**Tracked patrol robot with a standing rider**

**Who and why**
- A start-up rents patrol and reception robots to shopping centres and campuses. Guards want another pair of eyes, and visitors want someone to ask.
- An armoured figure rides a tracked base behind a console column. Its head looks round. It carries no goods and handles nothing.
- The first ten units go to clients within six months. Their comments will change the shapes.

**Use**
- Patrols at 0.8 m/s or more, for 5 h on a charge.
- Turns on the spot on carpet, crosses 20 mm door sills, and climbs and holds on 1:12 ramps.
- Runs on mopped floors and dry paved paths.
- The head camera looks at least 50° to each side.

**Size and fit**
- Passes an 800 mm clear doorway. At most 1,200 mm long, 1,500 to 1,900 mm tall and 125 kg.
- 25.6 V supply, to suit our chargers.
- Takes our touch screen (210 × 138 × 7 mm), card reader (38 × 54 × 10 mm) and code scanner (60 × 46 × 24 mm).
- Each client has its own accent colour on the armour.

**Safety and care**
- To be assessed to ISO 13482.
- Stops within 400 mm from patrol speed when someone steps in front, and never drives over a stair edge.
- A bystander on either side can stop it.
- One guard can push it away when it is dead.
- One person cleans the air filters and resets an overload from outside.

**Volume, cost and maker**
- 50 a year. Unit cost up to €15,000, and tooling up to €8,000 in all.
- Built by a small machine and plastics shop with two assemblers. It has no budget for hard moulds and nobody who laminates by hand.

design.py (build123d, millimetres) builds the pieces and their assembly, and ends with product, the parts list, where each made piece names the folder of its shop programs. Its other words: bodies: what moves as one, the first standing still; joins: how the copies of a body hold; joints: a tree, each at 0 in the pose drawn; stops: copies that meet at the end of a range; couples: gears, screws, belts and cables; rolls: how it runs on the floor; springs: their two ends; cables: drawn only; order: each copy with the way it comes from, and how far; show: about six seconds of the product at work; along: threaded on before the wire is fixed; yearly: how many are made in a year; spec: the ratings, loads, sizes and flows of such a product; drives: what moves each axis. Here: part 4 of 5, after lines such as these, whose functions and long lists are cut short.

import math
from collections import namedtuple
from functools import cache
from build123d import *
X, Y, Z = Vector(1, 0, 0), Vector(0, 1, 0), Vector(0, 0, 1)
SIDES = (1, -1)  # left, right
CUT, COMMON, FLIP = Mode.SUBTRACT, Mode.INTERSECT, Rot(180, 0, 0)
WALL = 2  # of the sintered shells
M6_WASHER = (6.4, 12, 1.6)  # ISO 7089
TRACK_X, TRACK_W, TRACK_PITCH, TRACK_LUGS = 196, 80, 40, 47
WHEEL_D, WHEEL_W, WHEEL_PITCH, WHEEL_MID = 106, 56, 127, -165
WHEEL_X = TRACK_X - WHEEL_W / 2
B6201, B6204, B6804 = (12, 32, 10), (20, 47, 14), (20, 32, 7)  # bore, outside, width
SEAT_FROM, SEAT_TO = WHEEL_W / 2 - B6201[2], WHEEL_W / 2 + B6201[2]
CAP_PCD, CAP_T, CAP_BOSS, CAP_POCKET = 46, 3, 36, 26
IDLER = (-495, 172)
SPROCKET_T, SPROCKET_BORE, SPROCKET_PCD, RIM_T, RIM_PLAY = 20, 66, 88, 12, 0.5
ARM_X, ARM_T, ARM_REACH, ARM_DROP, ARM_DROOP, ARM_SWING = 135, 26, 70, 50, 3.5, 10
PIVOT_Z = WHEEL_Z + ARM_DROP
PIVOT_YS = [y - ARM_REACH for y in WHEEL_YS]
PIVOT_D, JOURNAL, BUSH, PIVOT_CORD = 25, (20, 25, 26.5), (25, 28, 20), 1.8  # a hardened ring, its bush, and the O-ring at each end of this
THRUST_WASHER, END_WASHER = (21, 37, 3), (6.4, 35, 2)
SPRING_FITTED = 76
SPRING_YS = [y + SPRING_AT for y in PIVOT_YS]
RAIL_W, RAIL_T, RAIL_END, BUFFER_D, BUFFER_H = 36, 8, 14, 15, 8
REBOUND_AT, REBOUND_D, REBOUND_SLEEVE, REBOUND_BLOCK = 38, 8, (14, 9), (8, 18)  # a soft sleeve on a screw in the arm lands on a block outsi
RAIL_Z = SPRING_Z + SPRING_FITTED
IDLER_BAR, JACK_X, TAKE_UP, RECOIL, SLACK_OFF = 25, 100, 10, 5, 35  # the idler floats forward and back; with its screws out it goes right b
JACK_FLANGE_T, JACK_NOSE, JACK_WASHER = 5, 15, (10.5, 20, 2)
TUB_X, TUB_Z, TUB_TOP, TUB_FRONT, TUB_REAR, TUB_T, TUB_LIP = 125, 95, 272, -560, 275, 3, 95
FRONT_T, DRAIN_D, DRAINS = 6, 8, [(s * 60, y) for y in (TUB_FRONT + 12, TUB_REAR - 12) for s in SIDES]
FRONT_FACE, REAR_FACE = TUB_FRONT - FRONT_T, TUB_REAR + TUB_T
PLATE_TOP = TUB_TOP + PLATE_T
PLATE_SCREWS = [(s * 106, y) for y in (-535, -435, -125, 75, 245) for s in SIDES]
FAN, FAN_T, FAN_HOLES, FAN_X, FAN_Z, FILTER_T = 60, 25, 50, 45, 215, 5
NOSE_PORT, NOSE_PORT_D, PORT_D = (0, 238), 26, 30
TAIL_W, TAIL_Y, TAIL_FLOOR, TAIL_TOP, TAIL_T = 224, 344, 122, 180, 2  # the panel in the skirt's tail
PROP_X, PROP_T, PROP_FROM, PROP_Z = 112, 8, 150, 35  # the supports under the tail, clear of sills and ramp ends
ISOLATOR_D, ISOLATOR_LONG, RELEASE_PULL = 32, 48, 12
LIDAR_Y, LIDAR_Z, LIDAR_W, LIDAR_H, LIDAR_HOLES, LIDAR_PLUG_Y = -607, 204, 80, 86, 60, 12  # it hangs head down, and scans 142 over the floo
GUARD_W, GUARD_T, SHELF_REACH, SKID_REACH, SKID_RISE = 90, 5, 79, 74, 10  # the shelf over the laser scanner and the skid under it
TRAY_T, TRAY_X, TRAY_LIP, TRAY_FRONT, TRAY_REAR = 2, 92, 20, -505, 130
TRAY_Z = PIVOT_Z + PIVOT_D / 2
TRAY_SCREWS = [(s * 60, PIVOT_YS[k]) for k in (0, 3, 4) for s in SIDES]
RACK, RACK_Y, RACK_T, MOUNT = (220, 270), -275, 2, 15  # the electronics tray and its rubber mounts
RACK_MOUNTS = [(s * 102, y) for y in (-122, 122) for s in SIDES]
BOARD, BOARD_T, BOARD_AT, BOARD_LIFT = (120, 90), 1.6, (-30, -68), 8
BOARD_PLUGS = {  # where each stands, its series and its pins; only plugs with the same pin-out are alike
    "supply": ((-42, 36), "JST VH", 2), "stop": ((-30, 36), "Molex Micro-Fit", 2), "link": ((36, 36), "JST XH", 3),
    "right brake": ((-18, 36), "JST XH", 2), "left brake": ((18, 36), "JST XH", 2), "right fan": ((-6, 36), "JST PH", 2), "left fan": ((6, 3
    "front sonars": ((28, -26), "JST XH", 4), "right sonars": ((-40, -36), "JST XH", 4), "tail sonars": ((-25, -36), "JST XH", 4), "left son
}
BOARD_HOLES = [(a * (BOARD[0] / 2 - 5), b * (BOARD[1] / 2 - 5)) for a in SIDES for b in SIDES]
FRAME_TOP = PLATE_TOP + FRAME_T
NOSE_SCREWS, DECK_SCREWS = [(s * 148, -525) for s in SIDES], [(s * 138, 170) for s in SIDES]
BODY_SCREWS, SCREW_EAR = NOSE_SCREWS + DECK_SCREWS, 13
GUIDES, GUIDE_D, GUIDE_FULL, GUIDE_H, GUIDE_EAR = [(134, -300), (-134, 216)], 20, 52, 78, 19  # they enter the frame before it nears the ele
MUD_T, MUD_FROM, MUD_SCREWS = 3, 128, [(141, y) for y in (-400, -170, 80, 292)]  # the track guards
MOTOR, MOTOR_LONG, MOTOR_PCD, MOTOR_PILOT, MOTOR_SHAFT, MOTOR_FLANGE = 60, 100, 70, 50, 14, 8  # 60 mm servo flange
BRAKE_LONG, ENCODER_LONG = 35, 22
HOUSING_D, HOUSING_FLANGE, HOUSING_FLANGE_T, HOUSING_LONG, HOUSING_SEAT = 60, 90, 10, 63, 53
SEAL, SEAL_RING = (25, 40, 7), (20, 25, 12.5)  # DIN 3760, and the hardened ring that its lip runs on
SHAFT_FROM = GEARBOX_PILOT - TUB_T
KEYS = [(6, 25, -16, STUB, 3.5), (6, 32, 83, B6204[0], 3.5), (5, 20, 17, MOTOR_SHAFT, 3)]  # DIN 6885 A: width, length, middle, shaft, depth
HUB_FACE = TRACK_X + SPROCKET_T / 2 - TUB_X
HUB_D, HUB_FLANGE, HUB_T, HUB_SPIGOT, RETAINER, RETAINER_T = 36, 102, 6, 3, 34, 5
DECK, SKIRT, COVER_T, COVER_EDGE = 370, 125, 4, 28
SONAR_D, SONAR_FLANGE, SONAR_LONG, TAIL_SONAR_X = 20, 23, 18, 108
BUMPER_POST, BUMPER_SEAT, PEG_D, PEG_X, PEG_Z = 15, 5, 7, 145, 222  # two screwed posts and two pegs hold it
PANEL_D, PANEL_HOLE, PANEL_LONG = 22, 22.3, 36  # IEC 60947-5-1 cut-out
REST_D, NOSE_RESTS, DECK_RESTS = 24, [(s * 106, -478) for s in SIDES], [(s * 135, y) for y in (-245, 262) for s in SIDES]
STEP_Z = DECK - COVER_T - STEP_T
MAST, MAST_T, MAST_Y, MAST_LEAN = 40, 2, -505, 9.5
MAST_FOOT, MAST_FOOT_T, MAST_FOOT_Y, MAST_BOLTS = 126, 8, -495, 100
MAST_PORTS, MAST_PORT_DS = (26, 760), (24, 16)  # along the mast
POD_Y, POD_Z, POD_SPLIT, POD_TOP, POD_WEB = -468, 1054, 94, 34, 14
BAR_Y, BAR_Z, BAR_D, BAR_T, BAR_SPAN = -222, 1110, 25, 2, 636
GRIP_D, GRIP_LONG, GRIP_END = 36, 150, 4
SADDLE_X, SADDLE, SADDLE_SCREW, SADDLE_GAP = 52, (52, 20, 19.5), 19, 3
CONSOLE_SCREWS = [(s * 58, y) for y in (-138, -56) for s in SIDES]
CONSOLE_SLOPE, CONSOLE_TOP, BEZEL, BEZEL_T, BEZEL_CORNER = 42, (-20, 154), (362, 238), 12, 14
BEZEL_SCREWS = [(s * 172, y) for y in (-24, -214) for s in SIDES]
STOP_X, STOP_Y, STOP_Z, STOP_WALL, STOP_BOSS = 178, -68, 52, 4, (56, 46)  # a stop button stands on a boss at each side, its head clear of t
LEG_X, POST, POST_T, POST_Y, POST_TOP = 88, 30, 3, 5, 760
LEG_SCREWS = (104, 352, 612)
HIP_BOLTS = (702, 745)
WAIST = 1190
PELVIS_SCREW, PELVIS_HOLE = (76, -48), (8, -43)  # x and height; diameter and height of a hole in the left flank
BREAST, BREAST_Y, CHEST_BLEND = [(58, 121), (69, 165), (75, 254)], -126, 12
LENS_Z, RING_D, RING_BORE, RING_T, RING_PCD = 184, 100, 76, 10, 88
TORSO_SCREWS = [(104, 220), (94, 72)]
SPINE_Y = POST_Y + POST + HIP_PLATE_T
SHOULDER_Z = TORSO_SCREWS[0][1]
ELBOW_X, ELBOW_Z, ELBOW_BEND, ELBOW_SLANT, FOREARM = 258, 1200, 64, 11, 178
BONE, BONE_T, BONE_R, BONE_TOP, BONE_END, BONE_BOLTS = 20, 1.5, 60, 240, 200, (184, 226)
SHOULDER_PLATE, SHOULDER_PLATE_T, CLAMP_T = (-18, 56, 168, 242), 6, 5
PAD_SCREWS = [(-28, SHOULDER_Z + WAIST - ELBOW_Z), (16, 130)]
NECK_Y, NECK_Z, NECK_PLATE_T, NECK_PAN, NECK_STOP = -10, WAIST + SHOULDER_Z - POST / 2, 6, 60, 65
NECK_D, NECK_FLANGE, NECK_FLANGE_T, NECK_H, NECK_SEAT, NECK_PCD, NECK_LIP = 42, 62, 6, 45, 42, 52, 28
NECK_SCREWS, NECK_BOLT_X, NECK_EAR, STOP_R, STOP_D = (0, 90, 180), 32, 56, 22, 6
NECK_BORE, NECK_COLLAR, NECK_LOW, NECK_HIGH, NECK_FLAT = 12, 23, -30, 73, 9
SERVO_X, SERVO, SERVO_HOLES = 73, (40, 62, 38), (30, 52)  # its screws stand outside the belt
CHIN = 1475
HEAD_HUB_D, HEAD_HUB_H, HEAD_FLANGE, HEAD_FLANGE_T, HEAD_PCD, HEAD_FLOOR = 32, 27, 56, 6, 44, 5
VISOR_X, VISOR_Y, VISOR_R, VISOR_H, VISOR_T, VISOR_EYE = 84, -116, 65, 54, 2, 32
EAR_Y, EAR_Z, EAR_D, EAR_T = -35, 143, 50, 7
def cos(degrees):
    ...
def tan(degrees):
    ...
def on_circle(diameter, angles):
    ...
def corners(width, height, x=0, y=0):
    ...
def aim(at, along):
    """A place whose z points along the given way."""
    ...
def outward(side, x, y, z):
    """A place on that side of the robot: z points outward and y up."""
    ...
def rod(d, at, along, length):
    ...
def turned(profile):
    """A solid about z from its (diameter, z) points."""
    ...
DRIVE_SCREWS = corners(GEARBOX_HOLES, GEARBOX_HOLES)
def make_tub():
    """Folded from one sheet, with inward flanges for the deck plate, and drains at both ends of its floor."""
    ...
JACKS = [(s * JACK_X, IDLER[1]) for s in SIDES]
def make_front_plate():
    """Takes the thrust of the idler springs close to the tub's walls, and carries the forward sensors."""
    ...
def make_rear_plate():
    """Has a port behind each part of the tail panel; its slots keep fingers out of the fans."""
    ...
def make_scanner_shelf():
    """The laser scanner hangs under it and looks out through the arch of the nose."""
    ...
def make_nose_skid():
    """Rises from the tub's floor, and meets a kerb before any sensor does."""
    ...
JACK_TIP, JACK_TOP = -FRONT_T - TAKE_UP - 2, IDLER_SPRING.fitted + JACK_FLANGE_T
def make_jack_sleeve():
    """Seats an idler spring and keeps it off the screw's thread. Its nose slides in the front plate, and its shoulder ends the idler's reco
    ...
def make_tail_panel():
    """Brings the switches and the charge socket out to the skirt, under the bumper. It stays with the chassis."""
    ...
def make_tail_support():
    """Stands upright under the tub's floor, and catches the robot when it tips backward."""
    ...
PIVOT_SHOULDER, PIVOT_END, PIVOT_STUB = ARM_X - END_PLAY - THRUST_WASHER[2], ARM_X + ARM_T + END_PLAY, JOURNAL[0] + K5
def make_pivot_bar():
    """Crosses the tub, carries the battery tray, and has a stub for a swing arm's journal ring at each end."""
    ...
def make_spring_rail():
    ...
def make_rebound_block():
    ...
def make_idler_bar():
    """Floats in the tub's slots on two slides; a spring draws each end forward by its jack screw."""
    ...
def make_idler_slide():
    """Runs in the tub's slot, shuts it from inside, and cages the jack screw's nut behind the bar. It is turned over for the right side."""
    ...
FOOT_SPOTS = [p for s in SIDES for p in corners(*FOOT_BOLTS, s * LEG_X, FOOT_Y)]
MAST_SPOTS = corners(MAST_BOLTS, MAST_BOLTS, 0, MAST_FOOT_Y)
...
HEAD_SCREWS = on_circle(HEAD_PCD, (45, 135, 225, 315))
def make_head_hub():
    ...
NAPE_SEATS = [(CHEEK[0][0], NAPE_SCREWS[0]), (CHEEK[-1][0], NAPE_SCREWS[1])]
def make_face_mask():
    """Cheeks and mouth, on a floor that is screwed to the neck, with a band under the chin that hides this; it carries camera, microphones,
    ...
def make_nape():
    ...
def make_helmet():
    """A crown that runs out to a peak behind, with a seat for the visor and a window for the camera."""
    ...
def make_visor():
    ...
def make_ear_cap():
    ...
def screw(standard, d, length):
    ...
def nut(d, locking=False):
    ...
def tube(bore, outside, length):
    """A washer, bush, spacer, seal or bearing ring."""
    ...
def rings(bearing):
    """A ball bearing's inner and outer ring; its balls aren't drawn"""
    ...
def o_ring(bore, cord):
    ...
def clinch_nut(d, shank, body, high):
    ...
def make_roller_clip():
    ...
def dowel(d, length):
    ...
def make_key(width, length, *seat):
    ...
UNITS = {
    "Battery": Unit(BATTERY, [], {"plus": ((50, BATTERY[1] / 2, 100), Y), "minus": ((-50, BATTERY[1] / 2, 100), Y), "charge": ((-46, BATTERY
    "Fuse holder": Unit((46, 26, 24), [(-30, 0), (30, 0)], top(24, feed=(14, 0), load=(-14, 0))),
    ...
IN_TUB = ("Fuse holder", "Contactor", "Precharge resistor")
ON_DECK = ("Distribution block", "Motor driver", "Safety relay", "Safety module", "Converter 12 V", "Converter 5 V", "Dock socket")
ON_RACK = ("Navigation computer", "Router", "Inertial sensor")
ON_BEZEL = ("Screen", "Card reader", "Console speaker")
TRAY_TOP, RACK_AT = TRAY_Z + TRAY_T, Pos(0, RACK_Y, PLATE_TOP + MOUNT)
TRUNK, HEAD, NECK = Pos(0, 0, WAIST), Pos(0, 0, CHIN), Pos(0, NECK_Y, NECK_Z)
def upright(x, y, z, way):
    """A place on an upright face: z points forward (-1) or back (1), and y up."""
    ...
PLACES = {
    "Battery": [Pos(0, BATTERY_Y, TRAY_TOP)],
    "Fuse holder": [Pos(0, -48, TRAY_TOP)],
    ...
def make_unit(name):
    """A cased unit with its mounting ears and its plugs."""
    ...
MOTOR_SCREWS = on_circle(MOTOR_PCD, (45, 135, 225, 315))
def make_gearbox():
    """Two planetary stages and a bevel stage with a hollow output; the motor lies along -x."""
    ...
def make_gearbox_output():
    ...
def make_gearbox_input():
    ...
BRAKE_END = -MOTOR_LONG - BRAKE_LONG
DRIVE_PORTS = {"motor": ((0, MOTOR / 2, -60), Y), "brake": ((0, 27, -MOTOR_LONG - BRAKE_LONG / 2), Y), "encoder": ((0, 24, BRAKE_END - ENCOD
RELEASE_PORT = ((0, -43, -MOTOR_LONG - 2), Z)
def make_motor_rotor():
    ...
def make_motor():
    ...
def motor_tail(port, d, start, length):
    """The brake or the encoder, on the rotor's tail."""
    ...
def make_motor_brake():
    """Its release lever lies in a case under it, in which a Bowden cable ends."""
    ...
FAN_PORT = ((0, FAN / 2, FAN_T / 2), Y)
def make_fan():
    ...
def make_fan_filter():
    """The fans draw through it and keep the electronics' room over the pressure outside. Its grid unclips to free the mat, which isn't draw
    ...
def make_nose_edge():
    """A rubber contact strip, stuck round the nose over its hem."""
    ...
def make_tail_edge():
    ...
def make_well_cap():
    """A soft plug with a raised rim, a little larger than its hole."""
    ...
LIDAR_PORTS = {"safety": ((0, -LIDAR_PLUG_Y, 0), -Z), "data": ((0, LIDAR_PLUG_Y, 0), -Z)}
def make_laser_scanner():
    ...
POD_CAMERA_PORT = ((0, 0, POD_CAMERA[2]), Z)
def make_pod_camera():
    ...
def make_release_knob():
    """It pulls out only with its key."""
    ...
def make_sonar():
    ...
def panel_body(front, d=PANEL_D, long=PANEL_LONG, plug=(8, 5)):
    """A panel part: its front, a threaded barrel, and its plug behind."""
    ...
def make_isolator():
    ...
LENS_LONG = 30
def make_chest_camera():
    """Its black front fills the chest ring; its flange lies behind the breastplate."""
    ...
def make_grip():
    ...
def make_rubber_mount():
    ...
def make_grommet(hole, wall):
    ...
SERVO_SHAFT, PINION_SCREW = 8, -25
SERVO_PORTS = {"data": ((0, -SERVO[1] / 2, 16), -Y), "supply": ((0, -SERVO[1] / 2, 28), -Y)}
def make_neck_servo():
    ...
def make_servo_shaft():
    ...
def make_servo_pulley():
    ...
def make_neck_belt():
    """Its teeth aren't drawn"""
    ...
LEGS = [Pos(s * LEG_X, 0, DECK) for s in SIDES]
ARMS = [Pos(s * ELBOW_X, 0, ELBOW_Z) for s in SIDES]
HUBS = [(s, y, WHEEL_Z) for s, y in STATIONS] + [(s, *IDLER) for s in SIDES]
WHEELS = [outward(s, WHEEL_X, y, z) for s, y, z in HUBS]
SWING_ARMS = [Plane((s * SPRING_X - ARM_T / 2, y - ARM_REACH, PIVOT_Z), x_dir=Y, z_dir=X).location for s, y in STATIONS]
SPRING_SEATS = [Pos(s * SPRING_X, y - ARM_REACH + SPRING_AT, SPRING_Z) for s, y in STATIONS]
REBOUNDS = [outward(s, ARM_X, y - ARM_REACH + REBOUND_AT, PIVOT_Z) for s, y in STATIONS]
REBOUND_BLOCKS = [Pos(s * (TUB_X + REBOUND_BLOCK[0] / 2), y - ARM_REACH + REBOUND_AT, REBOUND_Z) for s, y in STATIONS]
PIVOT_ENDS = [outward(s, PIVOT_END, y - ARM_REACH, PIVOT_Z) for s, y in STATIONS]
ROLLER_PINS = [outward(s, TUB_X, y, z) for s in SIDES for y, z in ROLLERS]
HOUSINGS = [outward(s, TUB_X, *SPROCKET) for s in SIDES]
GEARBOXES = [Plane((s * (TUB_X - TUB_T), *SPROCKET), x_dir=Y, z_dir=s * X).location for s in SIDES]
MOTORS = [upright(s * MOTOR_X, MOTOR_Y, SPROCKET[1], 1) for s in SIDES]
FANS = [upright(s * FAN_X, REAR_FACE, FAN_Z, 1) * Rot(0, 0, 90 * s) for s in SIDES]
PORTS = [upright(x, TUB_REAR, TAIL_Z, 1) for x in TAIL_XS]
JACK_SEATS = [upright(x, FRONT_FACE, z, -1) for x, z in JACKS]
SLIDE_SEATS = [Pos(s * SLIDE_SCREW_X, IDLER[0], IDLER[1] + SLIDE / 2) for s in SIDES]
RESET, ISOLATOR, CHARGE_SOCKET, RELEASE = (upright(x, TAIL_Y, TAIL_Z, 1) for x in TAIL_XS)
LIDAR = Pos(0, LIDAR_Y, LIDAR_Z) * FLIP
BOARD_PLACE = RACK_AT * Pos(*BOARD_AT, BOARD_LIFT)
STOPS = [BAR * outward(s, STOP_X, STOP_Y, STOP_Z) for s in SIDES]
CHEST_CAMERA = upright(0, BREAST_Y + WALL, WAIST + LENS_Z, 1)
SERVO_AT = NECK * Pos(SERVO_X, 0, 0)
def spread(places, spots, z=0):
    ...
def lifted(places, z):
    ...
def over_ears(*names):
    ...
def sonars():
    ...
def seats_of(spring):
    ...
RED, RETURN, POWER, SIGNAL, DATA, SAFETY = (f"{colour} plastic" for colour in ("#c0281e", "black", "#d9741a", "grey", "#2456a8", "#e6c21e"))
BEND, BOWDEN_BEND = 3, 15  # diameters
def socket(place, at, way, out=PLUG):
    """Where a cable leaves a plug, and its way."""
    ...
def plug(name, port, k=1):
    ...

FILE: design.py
def on_board(port):
    return socket(BOARD_PLACE, (*BOARD_PLUGS[port][0], BOARD_T), Z, 0)


def on_motor(port, k):
    return socket(MOTORS[k - 1], *DRIVE_PORTS[port])


def behind(place, across=0, up=0, long=PANEL_LONG):
    return socket(place, (across, up, -long), -Z, 0)


def on_sonar(k, end):
    """The sonars hang in chains: the bus comes in at one side of the tail (1 or -1) and goes on at the other."""
    return behind(sonars()[k - 1], 4 * end, 0, SONAR_LONG)


def mast_foot(x):
    return MAST_AXIS.from_local_coords((x, 0, MAST_PORTS[0])), MAST_AXIS.y_dir * MAST / 2


def mast_mouth(x, y=0):
    """A point in the mast's mouth, as high as the display computer's plugs."""
    start = MAST_AXIS.from_local_coords((x, y, 0))
    return start + MAST_AXIS.z_dir * (plug("Display computer", "lan")[0].Z - start.Z) / cos(MAST_LEAN)


def up_the_leg(x, y):
    """Through the left post, beside the hip bolts."""
    foot = Vector(LEG_X + x, POST_Y + y, DECK)
    return (foot, -Z), (foot + Z * POST_TOP, Z)


def cable(d, finish, *way, bend=BEND):
    """A cable through plugs, openings and points. Between two plugs, "z340 x y20" runs up to z = 340,
    across to the far plug's x, on to y = 20, and then straight to that plug; "y20,z300" is one slanting run. Every corner is rounded."""
    radius, points = bend * d, []
    clear = lambda end: end[0] + end[1] + end[1].normalized() * radius
    for k, item in enumerate(way):
        if isinstance(item, str):
            goal = clear(way[k + 1])
            points.append(clear(way[k - 1]))
            for run in item.split():
                points.append(points[-1])
                for move in run.split(","):
                    axis = {"x": X, "y": Y, "z": Z}[move[0]]
                    points[-1] = points[-1] + axis * ((float(move[1:]) if move[1:] else goal.dot(axis)) - points[-1].dot(axis))
            points.append(goal)
        else:
            points.append(item if isinstance(item, Vector) else item[0])
    points = [points[0], *(b for a, b in zip(points, points[1:]) if a != b)]
    ways = [(b - a).normalized() for a, b in zip(points, points[1:])]
    through = [(points[0], ways[0])]
    for corner, a, b in zip(points[1:], ways, ways[1:]):
        if (back := radius * tan(a.get_angle(b) / 2)) > 0.1:
            through += [(corner - a * back, a), (corner + b * back, b)]
    through.append((points[-1], ways[-1]))
    return {"d": d, "finish": finish, "through": [["head" if p.Z > CHIN else "frame", list(p), list(along)] for p, along in through]}


SCANNER_PORT = MAST_AXIS.from_local_coords((0, 0, MAST_PORTS[1]))
NECK_MOUTH = (Vector(0, NECK_Y, NECK_Z + NECK_LOW), -Z)
CAMERA_PLUG = plug("Head camera", "usb")
POD_CAMERA_PLUG = socket(POD_AT * POD_EYE.location, *POD_CAMERA_PORT)

# Rails
#   25.6 V main, 60 A:   battery -> 80 A back-up fuse -> 60 A breaker and isolator -> distribution block, in 10 mm2; the charge socket feeds the battery's own protection board, 20 A.
#   25.6 V drives, 45 A: block -> contactor 1 -> contactor 2 -> both motor drivers, in 10 and 6 mm2; 90 A for seconds.
#                        Contactor 2 closes 0.5 s late, when the resistor across it has charged the drivers.
#   25.6 V control, 3 A: block -> safety relay (contactor coils 2 x 0.12 A, and its safety module with the laser scanner 0.2 A and four drop sensors),
#                        both motor drivers' logic with their encoders (2 x 0.15 A), which stay awake while the contactors are open,
#                        and controller board (brakes 2 x 0.3 A, fans 2 x 0.1 A, its own 5 V 0.5 A for the sonars).
#   12 V, 10 A:          converter -> navigation computer, display computer (up the mast), chest hub (up the left leg).
#   12 V neck, 1.5 A:    converter -> two contacts of the safety relay -> neck servo (up the left leg).
#   5 V, 5 A:            converter -> router.
# Loads and inputs (battery and driver feeds are single cores; every other cable is sheathed and carries its own return)
#   Each track motor (22 A, 45 A peak) and its encoder: its own driver, one cable each; the drivers hang on the navigation computer's CAN bus.
#   Each brake and each fan: a transistor on the controller board. The brakes' supply runs through a contact of the safety relay.
#   The safety relay drops both contactors, the brakes and the neck's supply, at any time, on any of its two-channel inputs:
#     both stop buttons in series; the nose edge; the tail edge; the interlocks (a plug in the charge socket, a pulled brake release); the safety module.
#   The safety module reads both encoders, whose signals are looped through the drivers, and trips the relay
#     if anything stands in the laser scanner's field: 600 before the nose at 0.96 m/s, from which the robot stops in 190 (250 on a slippery floor), and less when slower;
#     if a track runs backward at over 0.1 m/s, from which it stops in 6, within the 8 of an edge, or the tracks differ by over 0.2 m/s, which swings no corner faster than 0.3;
#     if a drop sensor finds a step down, or a foot, beyond the end of a track that is running toward it; the front ones look 270 ahead of the front wheels.
#   The relay closes only on the reset button, and only if both contactors' mirror contacts, in their coil cables, report them open.
#   The release opens both brakes by Bowden cables, without power.
#   Eight sonars in four chains on RS-485: controller board, which reports to the navigation computer.
#   Laser scanner's data, inertial sensor, router: navigation computer.
#   Screen, card reader, console speaker, code scanner, pod camera (it ranges what stands close ahead, from floor to waist): display computer.
#   Neck servo's data, chest camera (it ranges what stands higher or farther off), back speaker, head camera with microphones (through the hollow neck): chest hub.
# All that goes to the body passes the dock, which parts when the body is lifted. Ties and their mounts aren't drawn
CABLES = [
    # Battery and drive power
    cable(7, RED, plug("Battery", "plus"), "y-92 x94 y x", plug("Fuse holder", "feed")),
    cable(7, RED, plug("Fuse holder", "load"), "z198 x34,y-12 y160 z x", behind(ISOLATOR, -7, 0, ISOLATOR_LONG)),
    cable(7, RED, behind(ISOLATOR, 7, 0, ISOLATOR_LONG), "y208 z266 x-86 y10 x z", plug("Distribution block", "plus")),
    cable(7, RETURN, plug("Battery", "minus"), "y-36 x z", plug("Distribution block", "minus")),
    cable(7, POWER, behind(CHARGE_SOCKET), "y168 z y-12 x", plug("Battery", "charge")),
    cable(7, RED, plug("Distribution block", "drives"), "y z266 x58 z", plug("Contactor", "feed", 1)),
    cable(7, RED, plug("Contactor", "right", 1), "x44 y", plug("Contactor", "feed", 2)),
    cable(3, RED, plug("Contactor", "tap", 1), "z212", plug("Precharge resistor", "feed")),
    cable(3, RED, plug("Precharge resistor", "load"), "z", plug("Contactor", "tap", 2)),
    cable(5.5, RED, plug("Contactor", "left", 2), "z y68 x", plug("Motor driver", "plus", 1)),
    cable(5.5, RED, plug("Contactor", "right", 2), "z y68 x", plug("Motor driver", "plus", 2)),
    cable(5.5, RETURN, plug("Motor driver", "minus", 1), "z338 y48 z286 x z", plug("Distribution block", "left")),
    cable(5.5, RETURN, plug("Motor driver", "minus", 2), "x z286 y-44 z", plug("Distribution block", "right")),
    cable(4, RETURN, plug("Distribution block", "chassis"), "z328 y-150 x y", socket(Pos(*PLATE_SCREWS[4], PLATE_TOP), (4, 0, 6), Z, 0)),  # bonds the chassis, by a lug under a deck screw
    # Track motors
    cable(3, POWER, plug("Distribution block", "left_logic"), "z350 y x", plug("Motor driver", "logic", 1)),
    cable(3, POWER, plug("Distribution block", "right_logic"), "z338 x-34 y x", plug("Motor driver", "logic", 2)),
    cable(9, POWER, plug("Motor driver", "motor", 1), "z346 y268 x4 y z", on_motor("motor", 1)),
    cable(9, POWER, plug("Motor driver", "motor", 2), "x-6 y z", on_motor("motor", 2)),
    cable(4, SIGNAL, plug("Motor driver", "encoder", 1), "z336 x34 y118 z266 x y", on_motor("encoder", 1)),
    cable(4, SIGNAL, plug("Motor driver", "encoder", 2), "x-32 z292 y4 z266 x y", on_motor("encoder", 2)),
    cable(3, SIGNAL, on_board("left brake"), "z330 y-124 z y", on_motor("brake", 1)),
    cable(3, SIGNAL, on_board("right brake"), "z332 x-20 y z256 x", on_motor("brake", 2)),
    cable(5, RETURN, behind(RELEASE, -5, -5), socket(MOTORS[0], *RELEASE_PORT, 0)),
    cable(5, RETURN, behind(RELEASE, 5, -5), "x,y136,z139", socket(MOTORS[1], *RELEASE_PORT, 0), bend=BOWDEN_BEND),
    cable(3, DATA, plug("Navigation computer", "can"), "z340 x24 y162 z304 y z", plug("Motor driver", "bus", 1)),
    cable(3, DATA, plug("Motor driver", "link", 1), "y218 x", plug("Motor driver", "bus", 2)),
    # Stop circuit
    cable(3, POWER, plug("Distribution block", "relay"), "y-86 x20 y214 x z", plug("Safety relay", "supply")),
    cable(3, SAFETY, plug("Safety relay", "first"), "z338 y206 x y40 z", plug("Contactor", "coil", 1)),
    cable(3, SAFETY, plug("Safety relay", "second"), "y108 z y", plug("Contactor", "coil", 2)),
    cable(3, SAFETY, plug("Safety relay", "brakes"), "z336 x42 y206 x20 y-130 x-26 y x", on_board("stop")),
    cable(4, SAFETY, plug("Safety relay", "buttons"), "y210 x y", plug("Dock socket", "stop")),
    cable(4, SAFETY, plug("Dock plug", "stop"), "z358 y-108 x116 y-262 x106,y-286 y-314 z y-444 x", mast_foot(0), (mast_mouth(6, -9) - MAST_AXIS.z_dir * 10, MAST_AXIS.z_dir), "x80 y z", behind(STOPS[0], -4)),
    cable(4, SAFETY, behind(STOPS[0], 4), "y-262 x", behind(STOPS[1])),
    cable(3, SAFETY, plug("Safety relay", "nose"), "x62 y x", plug("Dock socket", "nose edge")),
    cable(3, SAFETY, plug("Safety relay", "tail"), "z342 y228 x-52 y x", plug("Dock socket", "tail edge")),
    cable(3, SAFETY, plug("Dock plug", "tail edge"), "z330 y324 x z", socket(TAIL_EDGE, (0, 0, 0), -Z)),
    cable(3, SAFETY, plug("Dock plug", "nose edge"), "z340 x164 z298 y-450 x80 y-560 y-578,z291 y-610,z278 x,z220 z", socket(nose_edge_lead(), (0, 0, 0), Z)),
    cable(3, SAFETY, plug("Safety relay", "reset"), "y274 x-16 y122 z x-48 y224 x", behind(RESET, -4)),
    cable(3, SAFETY, plug("Safety relay", "feed"), "z338 y270 x-30 y172 z284 y114 z148 y292 z130 x z", behind(RESET, 4)),
    cable(3, SAFETY, plug("Safety relay", "interlocks"), "z350 y118 x-26 z292 x z170 y166 z", behind(CHARGE_SOCKET, 6)),
    cable(3, SAFETY, behind(CHARGE_SOCKET, -6), "z176 x z", behind(RELEASE, 0, 4)),
    cable(4, SAFETY, plug("Safety module", "scanner"), "x-38 y-136 z268 y-554 z232 x y", socket(LIDAR, *LIDAR_PORTS["safety"])),
    cable(3, SAFETY, plug("Safety relay", "monitor"), "z350 y x-60 z326 x", plug("Safety module", "relay")),
    cable(3, SAFETY, plug("Safety module", "left"), "z x", plug("Motor driver", "speed", 1)),
    cable(3, SAFETY, plug("Safety module", "right"), "z x", plug("Motor driver", "speed", 2)),
    cable(3, SAFETY, plug("Safety module", "drop 1"), "z324 x-44 y-136 z268 y-550 z232 x4 y x", plug("Drop sensor", "bus", 1)),
    cable(3, SAFETY, plug("Safety module", "drop 2"), "z328 x-34 y-136 z268 y-550 z236 x-6 y x", plug("Drop sensor", "bus", 2)),
    cable(3, SAFETY, plug("Safety module", "drop 3"), "z328 x-20 z152 x34 y x", plug("Drop sensor", "bus", 3)),
    cable(3, SAFETY, plug("Safety module", "drop 4"), "z332 x-20 z x-82 y", plug("Drop sensor", "bus", 4)),
    # Low voltage and data in the base
    cable(5, POWER, plug("Distribution block", "twelve"), "z y-144 x46 y", plug("Converter 12 V", "feed")),
    cable(4, POWER, plug("Distribution block", "five"), "z344 y z", plug("Converter 5 V", "feed")),
    cable(4, POWER, plug("Distribution block", "board"), "z344 x y", on_board("supply")),
    cable(4, POWER, plug("Converter 12 V", "computer"), "z x38 y-138 x80 y", plug("Navigation computer", "supply")),
    cable(3, POWER, plug("Converter 5 V", "router"), "z332 x-8 y z358 x", plug("Router", "supply")),
    cable(4, DATA, plug("Navigation computer", "router"), "z358 y", plug("Router", "lan")),
    cable(3, DATA, plug("Navigation computer", "board"), "z348 x y", on_board("link")),
    cable(3, DATA, plug("Navigation computer", "imu"), "z342 y x-32 z", plug("Inertial sensor", "usb")),
    cable(4, DATA, plug("Navigation computer", "lidar"), "y-364 z308 x-24 y-414 z270 y-454 z238 x y", socket(LIDAR, *LIDAR_PORTS["data"])),
    cable(4, SIGNAL, on_board("left fan"), "y-282 x74 y-136 z256 y228 z156 y x98 z", socket(FANS[0], *FAN_PORT)),
    cable(4, SIGNAL, on_board("right fan"), "y-274 x-74 y-136 z238 y242 z158 y x-98 z", socket(FANS[1], *FAN_PORT)),
    # Sonars
    cable(3, SIGNAL, on_board("left sonars"), "z336 x24 y142 z314 x y", plug("Dock socket", "left sonars")),
    cable(3, SIGNAL, on_board("right sonars"), "z316 y-354 z354 x-36 y x", plug("Dock socket", "right sonars")),
    cable(3, SIGNAL, on_board("tail sonars"), "y-356 x-78 y-132 x y140 z334 y", plug("Dock socket", "tail sonars")),
    cable(3, SIGNAL, plug("Dock plug", "left sonars"), "x154 y x250 z270", on_sonar(4, 1)),
    cable(3, SIGNAL, on_sonar(4, -1), "z226 x274 y38 x z", on_sonar(3, 0)),
    cable(3, SIGNAL, plug("Dock plug", "right sonars"), "x-154 y x-250 z270", on_sonar(6, -1)),
    cable(3, SIGNAL, on_sonar(6, 1), "z226 x-274 y38 x z", on_sonar(5, 0)),
    cable(3, SIGNAL, on_board("front sonars"), "z324 y-413 x-50 z287 x-30 z269 y-530 z x", on_sonar(2, 1)),
    cable(3, SIGNAL, on_sonar(2, -1), "z136 x z", on_sonar(1, 0)),
    cable(3, SIGNAL, plug("Dock plug", "tail sonars"), "z324 x y328 z", on_sonar(8, 1)),
    cable(3, SIGNAL, on_sonar(8, -1), "y330 x", on_sonar(7, 0)),
    # Column and console
    cable(4, POWER, plug("Converter 12 V", "column"), "z344 x14 y214 x,y232,z334 y", plug("Dock socket", "column")),
    cable(4, POWER, plug("Dock plug", "column"), "z358 x-160 y-314 z y-444 x", mast_foot(-6), mast_mouth(-11), plug("Display computer", "supply")),
    cable(4, DATA, plug("Navigation computer", "column"), "z344 y-134 z318 y198 x z348 y", plug("Dock socket", "column data")),
    cable(4, DATA, plug("Dock plug", "column data"), "z352 x-160 y-308 z316 y-440 x z347 y", mast_foot(6), mast_mouth(11, 4), plug("Display computer", "lan")),
    cable(3, DATA, plug("Code scanner", "usb"), SCANNER_PORT, mast_mouth(0), plug("Display computer", "scanner")),
    cable(3, DATA, POD_CAMERA_PLUG, POD_CAMERA_PLUG[0] + POD_CAMERA_PLUG[1] * 10, SCANNER_PORT + Vector(-3.5, -34, 4), SCANNER_PORT + Vector(-3.5, -9, 2), mast_mouth(-6, -9) + MAST_AXIS.z_dir * 22,
          plug("Display computer", "camera")[0] + Z * 10, plug("Display computer", "camera")),
    cable(4, DATA, plug("Display computer", "screen"), "z", plug("Screen", "video")),
    cable(3, DATA, plug("Display computer", "reader"), "z y", plug("Card reader", "usb")),
    cable(4, SIGNAL, plug("Display computer", "speaker"), "z1136 x z", plug("Console speaker", "audio")),
    # Rider
    cable(5, POWER, plug("Converter 12 V", "rider"), "z344 x y", plug("Dock socket", "rider")),
    cable(5, POWER, plug("Dock plug", "rider"), "z y", *up_the_leg(7, 3), "z y-24 x", plug("Chest hub", "supply")),
    cable(5, DATA, plug("Navigation computer", "rider"), "y-28 x-14 y130 x-64 y162 x y", plug("Dock socket", "rider data")),
    cable(5, DATA, plug("Dock plug", "rider data"), "z y", *up_the_leg(7, -3), "z1196 y-30 x y", plug("Chest hub", "data")),
    cable(3, POWER, plug("Converter 12 V", "neck"), "z318 x46 y254 z338 x y", plug("Safety relay", "twelve")),
    cable(3, POWER, plug("Safety relay", "neck"), "z338 x52 y x", plug("Dock socket", "neck")),
    cable(3, POWER, plug("Dock plug", "neck"), "z y", *up_the_leg(5, -7.5), "z1164 x40 z1210 y z", socket(SERVO_AT, *SERVO_PORTS["supply"])),
    cable(4, DATA, plug("Chest hub", "head"), "z y40 x44 y", NECK_MOUTH, Vector(0, NECK_Y, CHIN + 20), Vector(0, NECK_Y - 8, CAMERA_PLUG[0].Z), CAMERA_PLUG),
    cable(4, SIGNAL, plug("Head camera", "audio"), "y-22 z", plug("Microphone board", "audio")),
    cable(4, SIGNAL, plug("Chest hub", "servo"), "x y", socket(SERVO_AT, *SERVO_PORTS["data"])),
    cable(3, DATA, plug("Chest hub", "camera"), "y", socket(CHEST_CAMERA, (0, 0, LENS_LONG), Z)),
    cable(4, SIGNAL, plug("Chest hub", "speaker"), "y60 x z", plug("Back speaker", "audio")),
]


# ---------------------------------------------------------------- Assembly

if __name__ == "__main__":
    pivot_bar, rail, swing_arm, axle, wheel, cap = make_pivot_bar(), make_spring_rail(), make_swing_arm(), make_wheel_axle(), make_road_wheel(), make_hub_cap()
    front_spring, spring, rear_spring, idler_spring = make_front_spring(), make_spring(), make_rear_spring(), make_idler_spring()
    spring_guide, rebound_block, idler_slide, jack_sleeve = make_spring_guide(), make_rebound_block(), make_idler_slide(), make_jack_sleeve()
    guide_pin, track_guard, screw_well, well_cap, fan_filter = make_guide_pin(), make_track_guard(), make_screw_well(), make_well_cap(), make_fan_filter()
    roller, roller_pin, clip, track = make_return_roller(), make_roller_pin(), make_roller_clip(), make_track()
    housing, shaft, hub, sprocket, rim = make_shaft_housing(), make_sprocket_shaft(), make_sprocket_hub(), make_sprocket(), make_sprocket_rim()
    gearbox, gear_out, gear_in, motor, rotor = make_gearbox(), make_gearbox_output(), make_gearbox_input(), make_motor(), make_motor_rotor()
    brake, encoder, keys = make_motor_brake(), motor_tail("encoder", 48, BRAKE_END, ENCODER_LONG), [make_key(*key) for key in KEYS]
    retainer, arm_clamp, hip_clamp, tail_support = make_hub_retainer(), make_arm_clamp(), make_hip_clamp(), make_tail_support()
    unit = {name: make_unit(name) for name in UNITS}
    fan, sonar, cup, grip, mount, grommet = make_fan(), make_sonar(), make_sonar_cup(), make_grip(), make_rubber_mount(), make_grommet(PORT_D, TUB_T)
    standoff, nose_rest, deck_rest, saddle = make_foot_standoff(), make_nose_rest(), make_deck_rest(), make_bar_saddle()
    foot_plate, post, boot, shin, knee = make_foot_plate(), make_leg_post(), make_boot(), make_shin(), make_knee_guard()
    shoulder_plate, arm_tube, upper_arm, forearm, ear_cap = make_shoulder_plate(), make_arm_tube(), make_upper_arm(), make_forearm(), make_ear_cap()
    m4_nut, m6_nut, buffer = clinch_nut(4, 5.4, 7.9, 2), clinch_nut(6, 8.7, 11, 4), turned([(0, -7), (4, -7), (4, 0), (BUFFER_D, 0), (BUFFER_D, BUFFER_H), (0, BUFFER_H)])
    stop_body = panel_body([(0, -6), (12, -6), (12, 10), (28, 10), (30, 0)])
    stop_button = turned([(0, -3), (11.9, -3), (11.9, 14), (40, 14), (40, 20), (30, 25), (0, 26)])
    reset_body, reset_button = panel_body([(0, -3), (18, -3), (18, 8), (28, 8), (30, 0)]), turned([(0, 0), (17.9, 0), (17.9, 9), (0, 10)])
    release_body = panel_body([(0, -24), (12, -24), (12, 6), (28, 6), (30, 0)], plug=(7.5, 7.5))
    pivot_seal = o_ring(JOURNAL[1], PIVOT_CORD)
    short, long, small = screw("TAPPING", 4.2, 9.5), screw("TAPPING", 4.2, 16), screw("TAPPING", 2.9, 9.5)
    m4x8, m4x12, m8x20, m6x50 = screw("ISO4762", 4, 8), screw("ISO4762", 4, 12), screw("ISO4762", 8, 20), screw("ISO4762", 6, 50)
    shoulder_y, shoulder_z = SPINE_Y + POST / 2, WAIST + SHOULDER_Z

    assembly = Compound(children=[
        Location() * make_tub(),  # Tub-1
        Plane.XZ.offset(-TUB_FRONT).location * make_front_plate(),  # Front plate-1
        Plane.XZ.offset(-TUB_REAR - TUB_T).location * make_rear_plate(),  # Rear plate-1
        Pos(0, FRONT_FACE, LIDAR_Z) * make_scanner_shelf(),  # Scanner shelf-1
        Pos(0, FRONT_FACE, TUB_Z + GUARD_T) * Rot(-SKID_RISE, 0, 0) * Pos(0, 0, -GUARD_T) * make_nose_skid(),  # Nose skid-1
        Location() * make_tail_panel(),  # Tail panel-1
        *[Pos(s * PROP_X, 0, 0) * tail_support for s in SIDES],  # Tail support
        *[outward(1, 0, y, PIVOT_Z) * pivot_bar for y in PIVOT_YS],  # Pivot bar
        *[Pos(s * (TUB_X + RAIL_W / 2), SPRING_YS[2], RAIL_Z + RAIL_T / 2) * Rot(0, 0, 90 - 90 * s) * rail for s in SIDES],  # Spring rail
        *[place * rebound_block for place in REBOUND_BLOCKS],  # Rebound block
        *[Pos(x, y, TUB_TOP - TUB_T) * FLIP * m6_nut for x, y in PLATE_SCREWS],  # Flange nut
        *[place * grommet for place in PORTS],  # Grommet
        upright(NOSE_PORT[0], TUB_FRONT, NOSE_PORT[1], -1) * make_grommet(NOSE_PORT_D, FRONT_T),  # Nose grommet-1
        ISOLATOR * make_isolator(),  # Isolator-1
        ISOLATOR * Pos(0, 0, -TAIL_T) * FLIP * nut(ISOLATOR_D),  # Isolator nut-1
        CHARGE_SOCKET * panel_body([(0, -8), (17, -8), (17, 5), (26, 5), (30, 0)]),  # Charge socket-1
        RESET * reset_body,  # Reset switch-1
        RESET * reset_button,  # Reset button-1
        RELEASE * release_body,  # Brake release-1
        RELEASE * make_release_knob(),  # Release knob-1
        *[place * FLIP * nut(PANEL_D) for place in lifted([RESET, CHARGE_SOCKET, RELEASE], -TAIL_T) + lifted(STOPS, -STOP_WALL)],  # Panel nut
        LIDAR * make_laser_scanner(),  # Laser scanner-1
        *[Pos(x, y, LIDAR_Z + GUARD_T) * screw("ISO4762", 5, 12) for x, y in corners(LIDAR_HOLES, LIDAR_HOLES, 0, LIDAR_Y)],  # Scanner screw
        *[place * unit["Drop sensor"] for place in PLACES["Drop sensor"]],  # Drop sensor
        *[place * screw("ISO4762", 3, 6) for place in over_ears("Drop sensor")],  # Drop sensor screw
        *[place * fan for place in FANS],  # Fan
        *[place * fan_filter for place in lifted(FANS, FAN_T)],  # Fan filter
        *[place * screw("ISO4762", 4, 40) for place in spread(FANS, corners(FAN_HOLES, FAN_HOLES), FAN_T + FILTER_T)],  # Fan screw
        *[place * FLIP * m4_nut for place in spread(FANS, corners(FAN_HOLES, FAN_HOLES), -TUB_T)],  # Fan nut
        Pos(0, 0, TRAY_Z) * make_battery_tray(),  # Battery tray-1
        *[Pos(x, y, TRAY_Z) * FLIP * m4_nut for x, y in tray_nuts()],  # Tray nut
        *[Pos(x, y, TRAY_TOP) * screw("ISO7380", 6, 12) for x, y in TRAY_SCREWS],  # Tray screw
        PLACES["Battery"][0] * unit["Battery"],  # Battery-1
        PLACES["Battery"][0] * make_battery_strap(),  # Battery strap-1
        PLACES["Fuse holder"][0] * unit["Fuse holder"],  # Fuse holder-1
        *[place * unit["Contactor"] for place in PLACES["Contactor"]],  # Contactor
        PLACES["Precharge resistor"][0] * unit["Precharge resistor"],  # Precharge resistor-1
        *[place * m4x8 for place in over_ears(*IN_TUB) + spread([Location()], STRAP_SCREWS, TRAY_TOP + TRAY_T)],  # Tub unit screw
        # Running gear
        *[place * swing_arm for place in SWING_ARMS],  # Swing arm
        *[place * tube(BUSH[0] + 0.05, BUSH[1] + 0.04, BUSH[2]) for place in lifted(SWING_ARMS, (ARM_T - BUSH[2]) / 2)],  # Arm bush
        *[place * Pos(0, 0, (ARM_T + s * (BUSH[2] + PIVOT_CORD)) / 2) * pivot_seal for place in SWING_ARMS for s in SIDES],  # Pivot seal
        *[place * tube(*THRUST_WASHER) for place in lifted(PIVOT_ENDS, PIVOT_SHOULDER - PIVOT_END)],  # Thrust washer
        *[place * tube(*JOURNAL) for place in lifted(PIVOT_ENDS, -JOURNAL[2])],  # Journal ring
        *[place * screw("ISO7380", REBOUND_D, 35) for place in lifted(REBOUNDS, ARM_T)],  # Rebound screw
        *[place * FLIP * tube(REBOUND_D - 0.3, *REBOUND_SLEEVE) for place in REBOUNDS],  # Rebound sleeve
        *[place * buffer for place in SPRING_SEATS],  # Buffer
        *[place * front_spring for place in seats_of("Front spring")],  # Front spring
        *[place * spring for place in seats_of("Suspension spring")],  # Suspension spring
        *[place * rear_spring for place in seats_of("Rear spring")],  # Rear spring
        *[place * spring_guide for place in lifted(SPRING_SEATS, SPRING_FITTED)],  # Spring guide
        *[place * screw("ISO4762", 6, 20) for place in lifted(SPRING_SEATS, SPRING_FITTED + RAIL_T)],  # Spring guide screw
        *[place * tube(*END_WASHER) for place in PIVOT_ENDS],  # End washer
        *[place * screw("ISO7380", 6, 16) for place in lifted(PIVOT_ENDS, END_WASHER[2])],  # End screw
        Pos(0, *IDLER) * make_idler_bar(),  # Idler bar-1
        *[Pos(0, *IDLER) * Rot(0, 90 - 90 * s, 0) * idler_slide for s in SIDES],  # Idler slide
        *[place * tube(*M6_WASHER) for place in SLIDE_SEATS],  # Slide washer
        *[place * screw("ISO7380", 6, 16) for place in lifted(SLIDE_SEATS, M6_WASHER[2])],  # Slide screw
        *[upright(x, IDLER[0] + IDLER_BAR / 2, z, 1) * nut(10, True) for x, z in JACKS],  # Jack nut
        *[place * idler_spring for place in JACK_SEATS],  # Idler spring
        *[place * jack_sleeve for place in JACK_SEATS],  # Jack sleeve
        *[place * tube(*JACK_WASHER) for place in lifted(JACK_SEATS, JACK_TOP)],  # Jack washer
        *[place * screw("ISO4017", 10, 200) for place in lifted(JACK_SEATS, JACK_TOP + JACK_WASHER[2])],  # Jack screw

        *[outward(s, ARM_X + ARM_T, y, z) * axle for s, y, z in HUBS],  # Wheel axle
        *[place * wheel for place in WHEELS],  # Road wheel
        *[place * Pos(0, 0, z) * rings(B6201)[0] for place in WHEELS for z in (SEAT_FROM, WHEEL_W / 2)],  # Wheel bearing inner
        *[place * Pos(0, 0, z) * rings(B6201)[1] for place in WHEELS for z in (SEAT_FROM, WHEEL_W / 2)],  # Wheel bearing outer
        *[place * nut(10, True) for place in lifted(WHEELS, SEAT_TO)],  # Axle nut
        *[place * cap for place in lifted(WHEELS, SEAT_TO)],  # Hub cap
        *[place * screw("ISO7380", 4, 20) for place in spread(WHEELS, CAP_SCREWS, SEAT_TO + CAP_STEP + CAP_T)],  # Cap screw
        *[place * roller_pin for place in ROLLER_PINS],  # Roller pin
        *[place * FLIP * tube(10.5, 20, 2) for place in lifted(ROLLER_PINS, -TUB_T)],  # Roller washer
        *[place * FLIP * nut(10, True) for place in lifted(ROLLER_PINS, -TUB_T - 2)],  # Roller nut
        *[place * roller for place in lifted(ROLLER_PINS, WHEEL_X - TUB_X)],  # Return roller
        *[place * clip for place in lifted(ROLLER_PINS, PIN_CLIP)],  # Roller clip
        *[Plane.YZ.offset(s * TRACK_X).location * track for s in SIDES],  # Track
        # Track drives
        *[place * gearbox for place in GEARBOXES],  # Gearbox
        *[place * gear_in for place in MOTORS],  # Gearbox input
        *[place * gear_out for place in lifted(HOUSINGS, -TUB_T)],  # Gearbox output
        *[place * motor for place in MOTORS],  # Motor
        *[place * rotor for place in MOTORS],  # Motor rotor
        *[place * key_place(*KEYS[2]).location * keys[2] for place in MOTORS],  # Motor key
        *[place * brake for place in MOTORS],  # Motor brake
        *[place * encoder for place in MOTORS],  # Motor encoder
        *[place * FLIP * screw("ISO4762", 5, 16) for place in spread(MOTORS, MOTOR_SCREWS, -MOTOR_FLANGE)],  # Motor screw
        *[place * housing for place in HOUSINGS],  # Shaft housing
        *[place * screw("ISO4762", 6, 25) for place in spread(HOUSINGS, DRIVE_SCREWS, HOUSING_FLANGE_T)],  # Housing screw
        *[place * shaft for place in HOUSINGS],  # Sprocket shaft
        *[place * Pos(0, 0, z) * rings(B6204)[0] for place in HOUSINGS for z in (SHAFT_FROM, COLLAR_TO)],  # Shaft bearing inner
        *[place * Pos(0, 0, z) * rings(B6204)[1] for place in HOUSINGS for z in (SHAFT_FROM, COLLAR_TO)],  # Shaft bearing outer
        *[place * tube(SEAL[0] - 0.3, SEAL[1] + 0.2, SEAL[2]) for place in lifted(HOUSINGS, HOUSING_LONG - SEAL[2])],  # Shaft seal
        *[place * tube(*SEAL_RING) for place in lifted(HOUSINGS, HOUSING_SEAT)],  # Seal ring
        *[place * key_place(*KEYS[0]).location * keys[0] for place in HOUSINGS],  # Gearbox key
        *[place * key_place(*KEYS[1]).location * keys[1] for place in HOUSINGS],  # Hub key
        *[place * hub for place in HOUSINGS],  # Sprocket hub
        *[place * sprocket for place in lifted(HOUSINGS, HUB_FACE - SPROCKET_T)],  # Sprocket
        *[place * seat * rim for place in HOUSINGS for seat in (Pos(0, 0, HUB_FACE - SPROCKET_T - RIM_T), Pos(0, 0, HUB_FACE + HUB_T) * Rot(0, 0, 45))],  # Sprocket rim
        *[place * m6x50 for place in spread(HOUSINGS, SPROCKET_SCREWS, HUB_FACE + HUB_T + RIM_T)],  # Sprocket screw
        *[place * retainer for place in lifted(HOUSINGS, HUB_END)],  # Hub retainer
        *[place * m8x20 for place in lifted(HOUSINGS, HUB_END + RETAINER_T)],  # Retainer screw
        # Deck and electronics
        Pos(0, 0, TUB_TOP) * make_deck_plate(),  # Deck plate-1
        *[Pos(x, y, PLATE_TOP) * screw("ISO4762", 6, 16) for x, y in PLATE_SCREWS],  # Deck screw
        *[Pos(x, y, TUB_TOP) * FLIP * m6_nut for x, y in BODY_SCREWS],  # Body nut
        *[Pos(x, y, PLATE_TOP) * guide_pin for x, y in GUIDES],  # Guide pin
        *[Pos(x, y, TUB_TOP) * FLIP * m8x20 for x, y in GUIDES],  # Guide screw
        PLACES["Distribution block"][0] * unit["Distribution block"],  # Distribution block-1
        *[place * unit["Motor driver"] for place in PLACES["Motor driver"]],  # Motor driver
        PLACES["Safety relay"][0] * unit["Safety relay"],  # Safety relay-1
        PLACES["Safety module"][0] * unit["Safety module"],  # Safety module-1
        PLACES["Converter 12 V"][0] * unit["Converter 12 V"],  # Converter 12 V-1
        PLACES["Converter 5 V"][0] * unit["Converter 5 V"],  # Converter 5 V-1
        PLACES["Dock socket"][0] * unit["Dock socket"],  # Dock socket-1
        *[place * screw("ISO4762", 4, 10) for place in over_ears(*ON_DECK)],  # Deck unit screw
        *[place * mount for place in spread([RACK_AT], RACK_MOUNTS, -MOUNT)],  # Rubber mount
        RACK_AT * make_electronics_tray(),  # Electronics tray-1
        *[place * FLIP * m4_nut for place in spread([RACK_AT], rack_nuts())],  # Electronics nut
        *[place * tube(3, 4.2, BOARD_LIFT) for place in spread([RACK_AT], RACK_POSTS)],  # Board standoff
        BOARD_PLACE * make_controller_board(),  # Controller board-1
        *[place * screw("ISO7045", 3, 6) for place in spread([BOARD_PLACE], BOARD_HOLES, BOARD_T)],  # Board screw
        PLACES["Navigation computer"][0] * unit["Navigation computer"],  # Navigation computer-1
        PLACES["Router"][0] * unit["Router"],  # Router-1
        PLACES["Inertial sensor"][0] * unit["Inertial sensor"],  # Inertial sensor-1
        *[place * m4x8 for place in over_ears(*ON_RACK) + spread([RACK_AT], RACK_MOUNTS, RACK_T)],  # Electronics screw
        # Body frame and base cover
        Pos(0, 0, PLATE_TOP) * make_body_frame(),  # Body frame-1
        *[Pos(x, y, FRAME_TOP) * screw("ISO4762", 6, 25) for x, y in BODY_SCREWS],  # Body screw
        *[Pos(0, 0, FRAME_TOP + MUD_T / 2) * Rot(0, 90 - 90 * s, 0) * track_guard for s in SIDES],  # Track guard
        *[Pos(s * x, y, FRAME_TOP + MUD_T) * screw("ISO7380", 4, 12) for s in SIDES for x, y in MUD_SCREWS],  # Guard screw
        PLACES["Dock plug"][0] * unit["Dock plug"],  # Dock plug-1
        *[place * screw("ISO4762", 4, 10) for place in over_ears("Dock plug")],  # Dock screw
        *[Pos(x, y, FRAME_TOP) * standoff for x, y in FOOT_SPOTS],  # Foot standoff
        *[Pos(x, y, FRAME_TOP) * nose_rest for x, y in NOSE_RESTS],  # Nose rest
        *[Pos(x, y, FRAME_TOP) * deck_rest for x, y in DECK_RESTS],  # Deck rest
        *[Pos(x, y, FRAME_TOP + 8) * tube(*M6_WASHER) for x, y in NOSE_RESTS + DECK_RESTS],  # Rest washer
        *[Pos(x, y, FRAME_TOP + 9.6) * screw("ISO4762", 6, 20) for x, y in NOSE_RESTS + DECK_RESTS],  # Rest screw
        Location() * make_base_cover(),  # Base cover-1
        Pos(0, 0, STEP_Z) * make_step_plate(),  # Step plate-1
        *[Pos(x, y, FRAME_TOP) * screw_well for x, y in DECK_SCREWS],  # Screw well
        *[place * well_cap for place in WELLS],  # Well cap
        Location() * make_nose_edge(),  # Nose edge-1
        TAIL_EDGE * make_tail_edge(),  # Tail edge-1
        Location() * make_bumper(),  # Bumper-1
        *[aim(p + Y * BUMPER_SEAT, Y) * screw("ISO4762", 5, 16) for p in BUMPER_POSTS],  # Bumper screw
        *[place * cup for place in flank_sonars()],  # Sonar cup
        *[place * sonar for place in sonars()],  # Sonar
        # Column and console
        Pos(0, MAST_FOOT_Y, FRAME_TOP) * make_mast_foot(),  # Mast foot-1
        MAST_AXIS.location * make_mast(),  # Mast-1
        Pos(0, BAR_Y, MAST_TOP) * make_mast_head(),  # Mast head-1
        *[Pos(x, y, PLATE_TOP) * FLIP * m8x20 for x, y in MAST_SPOTS],  # Mast screw
        MAST_AXIS.location * aim(MAST_HOLES[0].at, -Y) * make_grommet(MAST_PORT_DS[0], MAST_T),  # Mast grommet-1
        MAST_AXIS.location * aim(MAST_HOLES[1].at, Y) * make_grommet(MAST_PORT_DS[1], MAST_T),  # Pod grommet-1
        FORMER * make_fairing_former(),  # Fairing former-1
        MAST_AXIS.location * aim((0, -MAST / 2 - 4, FORMER_SCREW), -Y) * short,  # Former screw-1
        COLUMN_FOOT.location * make_fairing_left(),  # Fairing left-1
        COLUMN_FOOT.location * make_fairing_right(),  # Fairing right-1
        POD_AT * make_pod(),  # Pod-1
        POD_AT * make_pod_collar(),  # Pod collar-1
        POD_AT * make_pod_face(),  # Pod face-1
        PLACES["Code scanner"][0] * unit["Code scanner"],  # Code scanner-1
        POD_AT * POD_EYE.location * make_pod_camera(),  # Pod camera-1
        *[POD_AT * aim((x, POD_WALL + WALL, z), Y) * small for x, z in POD_FACE_SCREWS],  # Pod face screw
        *[POD_AT * aim((x, POD_SPLIT + 3.5, z), Y) * long for x, z in POD_SCREWS],  # Pod screw
        BAR * make_handlebar(),  # Handlebar-1
        *[outward(s, BAR_SPAN / 2 + GRIP_END - GRIP_LONG, BAR_Y, BAR_Z) * grip for s in SIDES],  # Grip
        *[outward(s, SADDLE_X - SADDLE[1] / 2, BAR_Y, BAR_Z) * saddle for s in SIDES],  # Bar saddle
        *[place * screw("ISO7380", 6, 40) for place in spread([BAR], SADDLE_SCREWS, SADDLE[2])],  # Saddle screw
        BAR * make_console_tray(),  # Console tray-1
        *[place * stop_body for place in STOPS],  # Stop switch
        *[place * stop_button for place in STOPS],  # Stop button
        PLACES["Display computer"][0] * unit["Display computer"],  # Display computer-1
        *[place * m4x8 for place in over_ears("Display computer") + spread([BAR], CONSOLE_SCREWS, FLOOR + WALL)],  # Console screw
        BEZEL_AT * make_console_bezel(),  # Console bezel-1
        PLACES["Screen"][0] * unit["Screen"],  # Screen-1
        PLACES["Card reader"][0] * unit["Card reader"],  # Card reader-1
        PLACES["Console speaker"][0] * unit["Console speaker"],  # Console speaker-1
        *[place * small for place in over_ears(*ON_BEZEL)],  # Bezel unit screw
        *[place * FLIP * small for place in spread([BEZEL_AT], BEZEL_SCREWS, -BEZEL_T - WALL)],  # Bezel screw
        # Legs
        *[place * foot_plate for place in LEGS],  # Foot plate
        *[place * Pos(0, POST_Y, 0) * post for place in LEGS],  # Leg post
        *[Pos(x, y, PLATE_TOP) * FLIP * screw("ISO4017", 8, 100) for x, y in FOOT_SPOTS],  # Foot screw
        *[place * boot for place in LEGS],  # Boot
        *[place * shin for place in LEGS],  # Shin
        *[place * knee for place in LEGS],  # Knee guard
        LEGS[0] * make_thigh_left(),  # Thigh left-1
        LEGS[1] * make_thigh_right(),  # Thigh right-1
        LEGS[0] * make_hip_guard_left(),  # Hip guard left-1
        LEGS[1] * make_hip_guard_right(),  # Hip guard right-1
        *[place * aim((0, POST_Y + POST / 2 + 3, z), Y) * short for place in LEGS for z in LEG_SCREWS],  # Leg screw
        # Trunk
        upright(0, POST_Y + POST / 2, WAIST, 1) * make_hip_plate(),  # Hip plate-1
        Pos(0, SPINE_Y, WAIST) * make_spine(),  # Spine-1
        Pos(0, SPINE_Y, shoulder_z) * Rot(0, 90, 0) * make_shoulder_bar(),  # Shoulder bar-1
        *[Plane((s * (SHOULDER_HALF + SHOULDER_PLATE_T / 2) - SHOULDER_PLATE_T / 2, 0, ELBOW_Z), x_dir=Y, z_dir=X).location * shoulder_plate for s in SIDES],  # Shoulder plate
        *[place * upright(0, POST_Y - POST / 2, 0, -1) * hip_clamp for place in LEGS],  # Hip clamp
        *[place * aim((0, POST_Y - POST / 2 - CLAMP_T, z), -Y) * m6x50 for place in LEGS for z in HIP_BOLTS],  # Hip bolt
        *[place * aim((0, SPINE_Y - POST / 2, z), Y) * nut(6, True) for place in LEGS for z in HIP_BOLTS],  # Hip nut
        PLACES["Chest hub"][0] * unit["Chest hub"],  # Chest hub-1
        *[place * short for place in over_ears("Chest hub")],  # Chest hub screw
        TRUNK * make_pelvis_front(),  # Pelvis front-1
        TRUNK * make_pelvis_back(),  # Pelvis back-1
        *[TRUNK * aim((s * PELVIS_SCREW[0], SPINE_Y - POST / 2 + 3, PELVIS_SCREW[1]), Y) * screw("TAPPING", 4.2, 25) for s in SIDES],  # Pelvis screw
        TRUNK * make_torso_front(),  # Torso front-1
        TRUNK * make_torso_back(),  # Torso back-1
        *[TRUNK * aim((s * TORSO_SCREWS[0][0], shoulder_y + 4, SHOULDER_Z), Y) * screw("TAPPING", 4.2, 50) for s in SIDES],  # Shoulder screw
        *[TRUNK * aim((s * TORSO_SCREWS[1][0], NECK_Y + 3, TORSO_SCREWS[1][1]), Y) * long for s in SIDES],  # Torso screw
        upright(0, BREAST_Y, WAIST + LENS_Z, -1) * make_chest_ring(),  # Chest ring-1
        CHEST_CAMERA * make_chest_camera(),  # Chest camera-1
        *[place * screw("ISO4762", 3, 10) for place in spread([CHEST_CAMERA], RING_SCREWS, 3)],  # Ring screw
        PLACES["Back speaker"][0] * unit["Back speaker"],  # Back speaker-1
        *[place * small for place in over_ears("Back speaker")],  # Speaker screw
        # Arms
        *[place * arm_tube for place in ARMS],  # Arm tube
        *[outward(s, ELBOW_X + BONE / 2, 0, ELBOW_Z) * arm_clamp for s in SIDES],  # Arm clamp
        *[outward(s, ELBOW_X + BONE / 2 + CLAMP_T, 0, ELBOW_Z + z) * screw("ISO4762", 6, 40) for s in SIDES for z in BONE_BOLTS],  # Arm bolt
        *[outward(s, SHOULDER_HALF, 0, ELBOW_Z + z) * FLIP * nut(6, True) for s in SIDES for z in BONE_BOLTS],  # Arm nut
        *[place * upper_arm for place in ARMS],  # Upper arm
        *[place * forearm for place in ARMS],  # Forearm
        ARMS[0] * make_hand_left(),  # Hand left-1
        ARMS[1] * make_hand_right(),  # Hand right-1
        *[place * aim(under_bone(z) - WRIST.y_dir * 3, -WRIST.y_dir) * short for place in ARMS for z in (-HAND_SCREW - 4, HAND_SCREW)],  # Wrist screw
        ARMS[0] * make_shoulder_pad_left(),  # Shoulder pad left-1
        ARMS[1] * make_shoulder_pad_right(),  # Shoulder pad right-1
        *[aim((s * (ELBOW_X + x), PAD_SEAT + 3, ELBOW_Z + z), Y) * long for s in SIDES for x, z in PAD_SCREWS],  # Pad screw
        # Neck and head
        NECK * make_neck_plate(),  # Neck plate-1
        Pos(0, SPINE_Y, shoulder_z + POST / 2) * Rot(0, 0, 90) * make_neck_clamp(),  # Neck clamp-1
        *[Pos(s * NECK_BOLT_X, SPINE_Y, shoulder_z + POST / 2 + CLAMP_T) * m6x50 for s in SIDES],  # Neck bolt
        *[Pos(s * NECK_BOLT_X, SPINE_Y, NECK_Z - NECK_PLATE_T) * FLIP * nut(6, True) for s in SIDES],  # Neck nut
        NECK * make_neck_housing(),  # Neck housing-1
        *[place * m4x12 for place in spread([NECK], on_circle(NECK_PCD, NECK_SCREWS), NECK_FLANGE_T)],  # Neck housing screw
        NECK * make_neck_shaft(),  # Neck shaft-1
        NECK * Pos(0, 0, NECK_LOW - 2) * tube(NECK_BORE - 2, NECK_BORE - 0.05, CHIN + HEAD_FLOOR + 2 - NECK_Z - NECK_LOW + 2),  # Neck liner-1
        *[NECK * Pos(0, 0, z) * rings(B6804)[0] for z in (0, NECK_SEAT - B6804[2])],  # Neck bearing inner
        *[NECK * Pos(0, 0, z) * rings(B6804)[1] for z in (0, NECK_SEAT - B6804[2])],  # Neck bearing outer
        NECK * Pos(0, 0, PULLEY_TOP) * make_neck_pulley(),  # Neck pulley-1
        NECK * Pos(0, -STOP_R, PULLEY_TOP - 9) * dowel(STOP_D, 16),  # Stop pin-1
        *[NECK * aim((-NECK_FLAT - 6, 0, z), -X) * screw("ISO4026", 5, 6) for z in SET_SCREWS],  # Neck set screw
        SERVO_AT * make_neck_servo(),  # Neck servo-1
        SERVO_AT * make_servo_shaft(),  # Servo shaft-1
        *[place * FLIP * screw("ISO7380", 4, 12) for place in spread([SERVO_AT], corners(*SERVO_HOLES), -NECK_PLATE_T)],  # Servo screw
        SERVO_AT * make_servo_pulley(),  # Servo pulley-1
        SERVO_AT * aim((SERVO_SHAFT / 2 + 5.5, 0, PINION_SCREW), X) * screw("ISO4026", 4, 6),  # Servo set screw-1
        NECK * make_neck_belt(),  # Neck belt-1
        Pos(0, NECK_Y, CHIN) * make_head_hub(),  # Head hub-1
        HEAD * make_face_mask(),  # Face mask-1
        *[Pos(x, NECK_Y + y, CHIN + HEAD_FLOOR) * tube(4.3, 9, 0.8) for x, y in HEAD_SCREWS],  # Head washer
        *[Pos(x, NECK_Y + y, CHIN + HEAD_FLOOR + 0.8) * m4x12 for x, y in HEAD_SCREWS],  # Head screw
        PLACES["Microphone board"][0] * unit["Microphone board"],  # Microphone board-1
        PLACES["Head camera"][0] * unit["Head camera"],  # Head camera-1
        *[place * small for place in over_ears("Microphone board", "Head camera")],  # Head unit screw
        HEAD * make_nape(),  # Nape-1
        *[HEAD * aim((0, y + 3, z), Y) * small for y, z in NAPE_SEATS],  # Nape screw
        HEAD * make_helmet(),  # Helmet-1
        HEAD * make_visor(),  # Visor-1
        HEAD * aim((0, VISOR_Y, EAR_Z), -Y) * rod(VISOR_EYE, (0, 0, 0), Z, VISOR_T),  # Visor window-1
        *[outward(s, VISOR_X + VISOR_T, EAR_Y, CHIN + EAR_Z) * ear_cap for s in SIDES],  # Ear cap
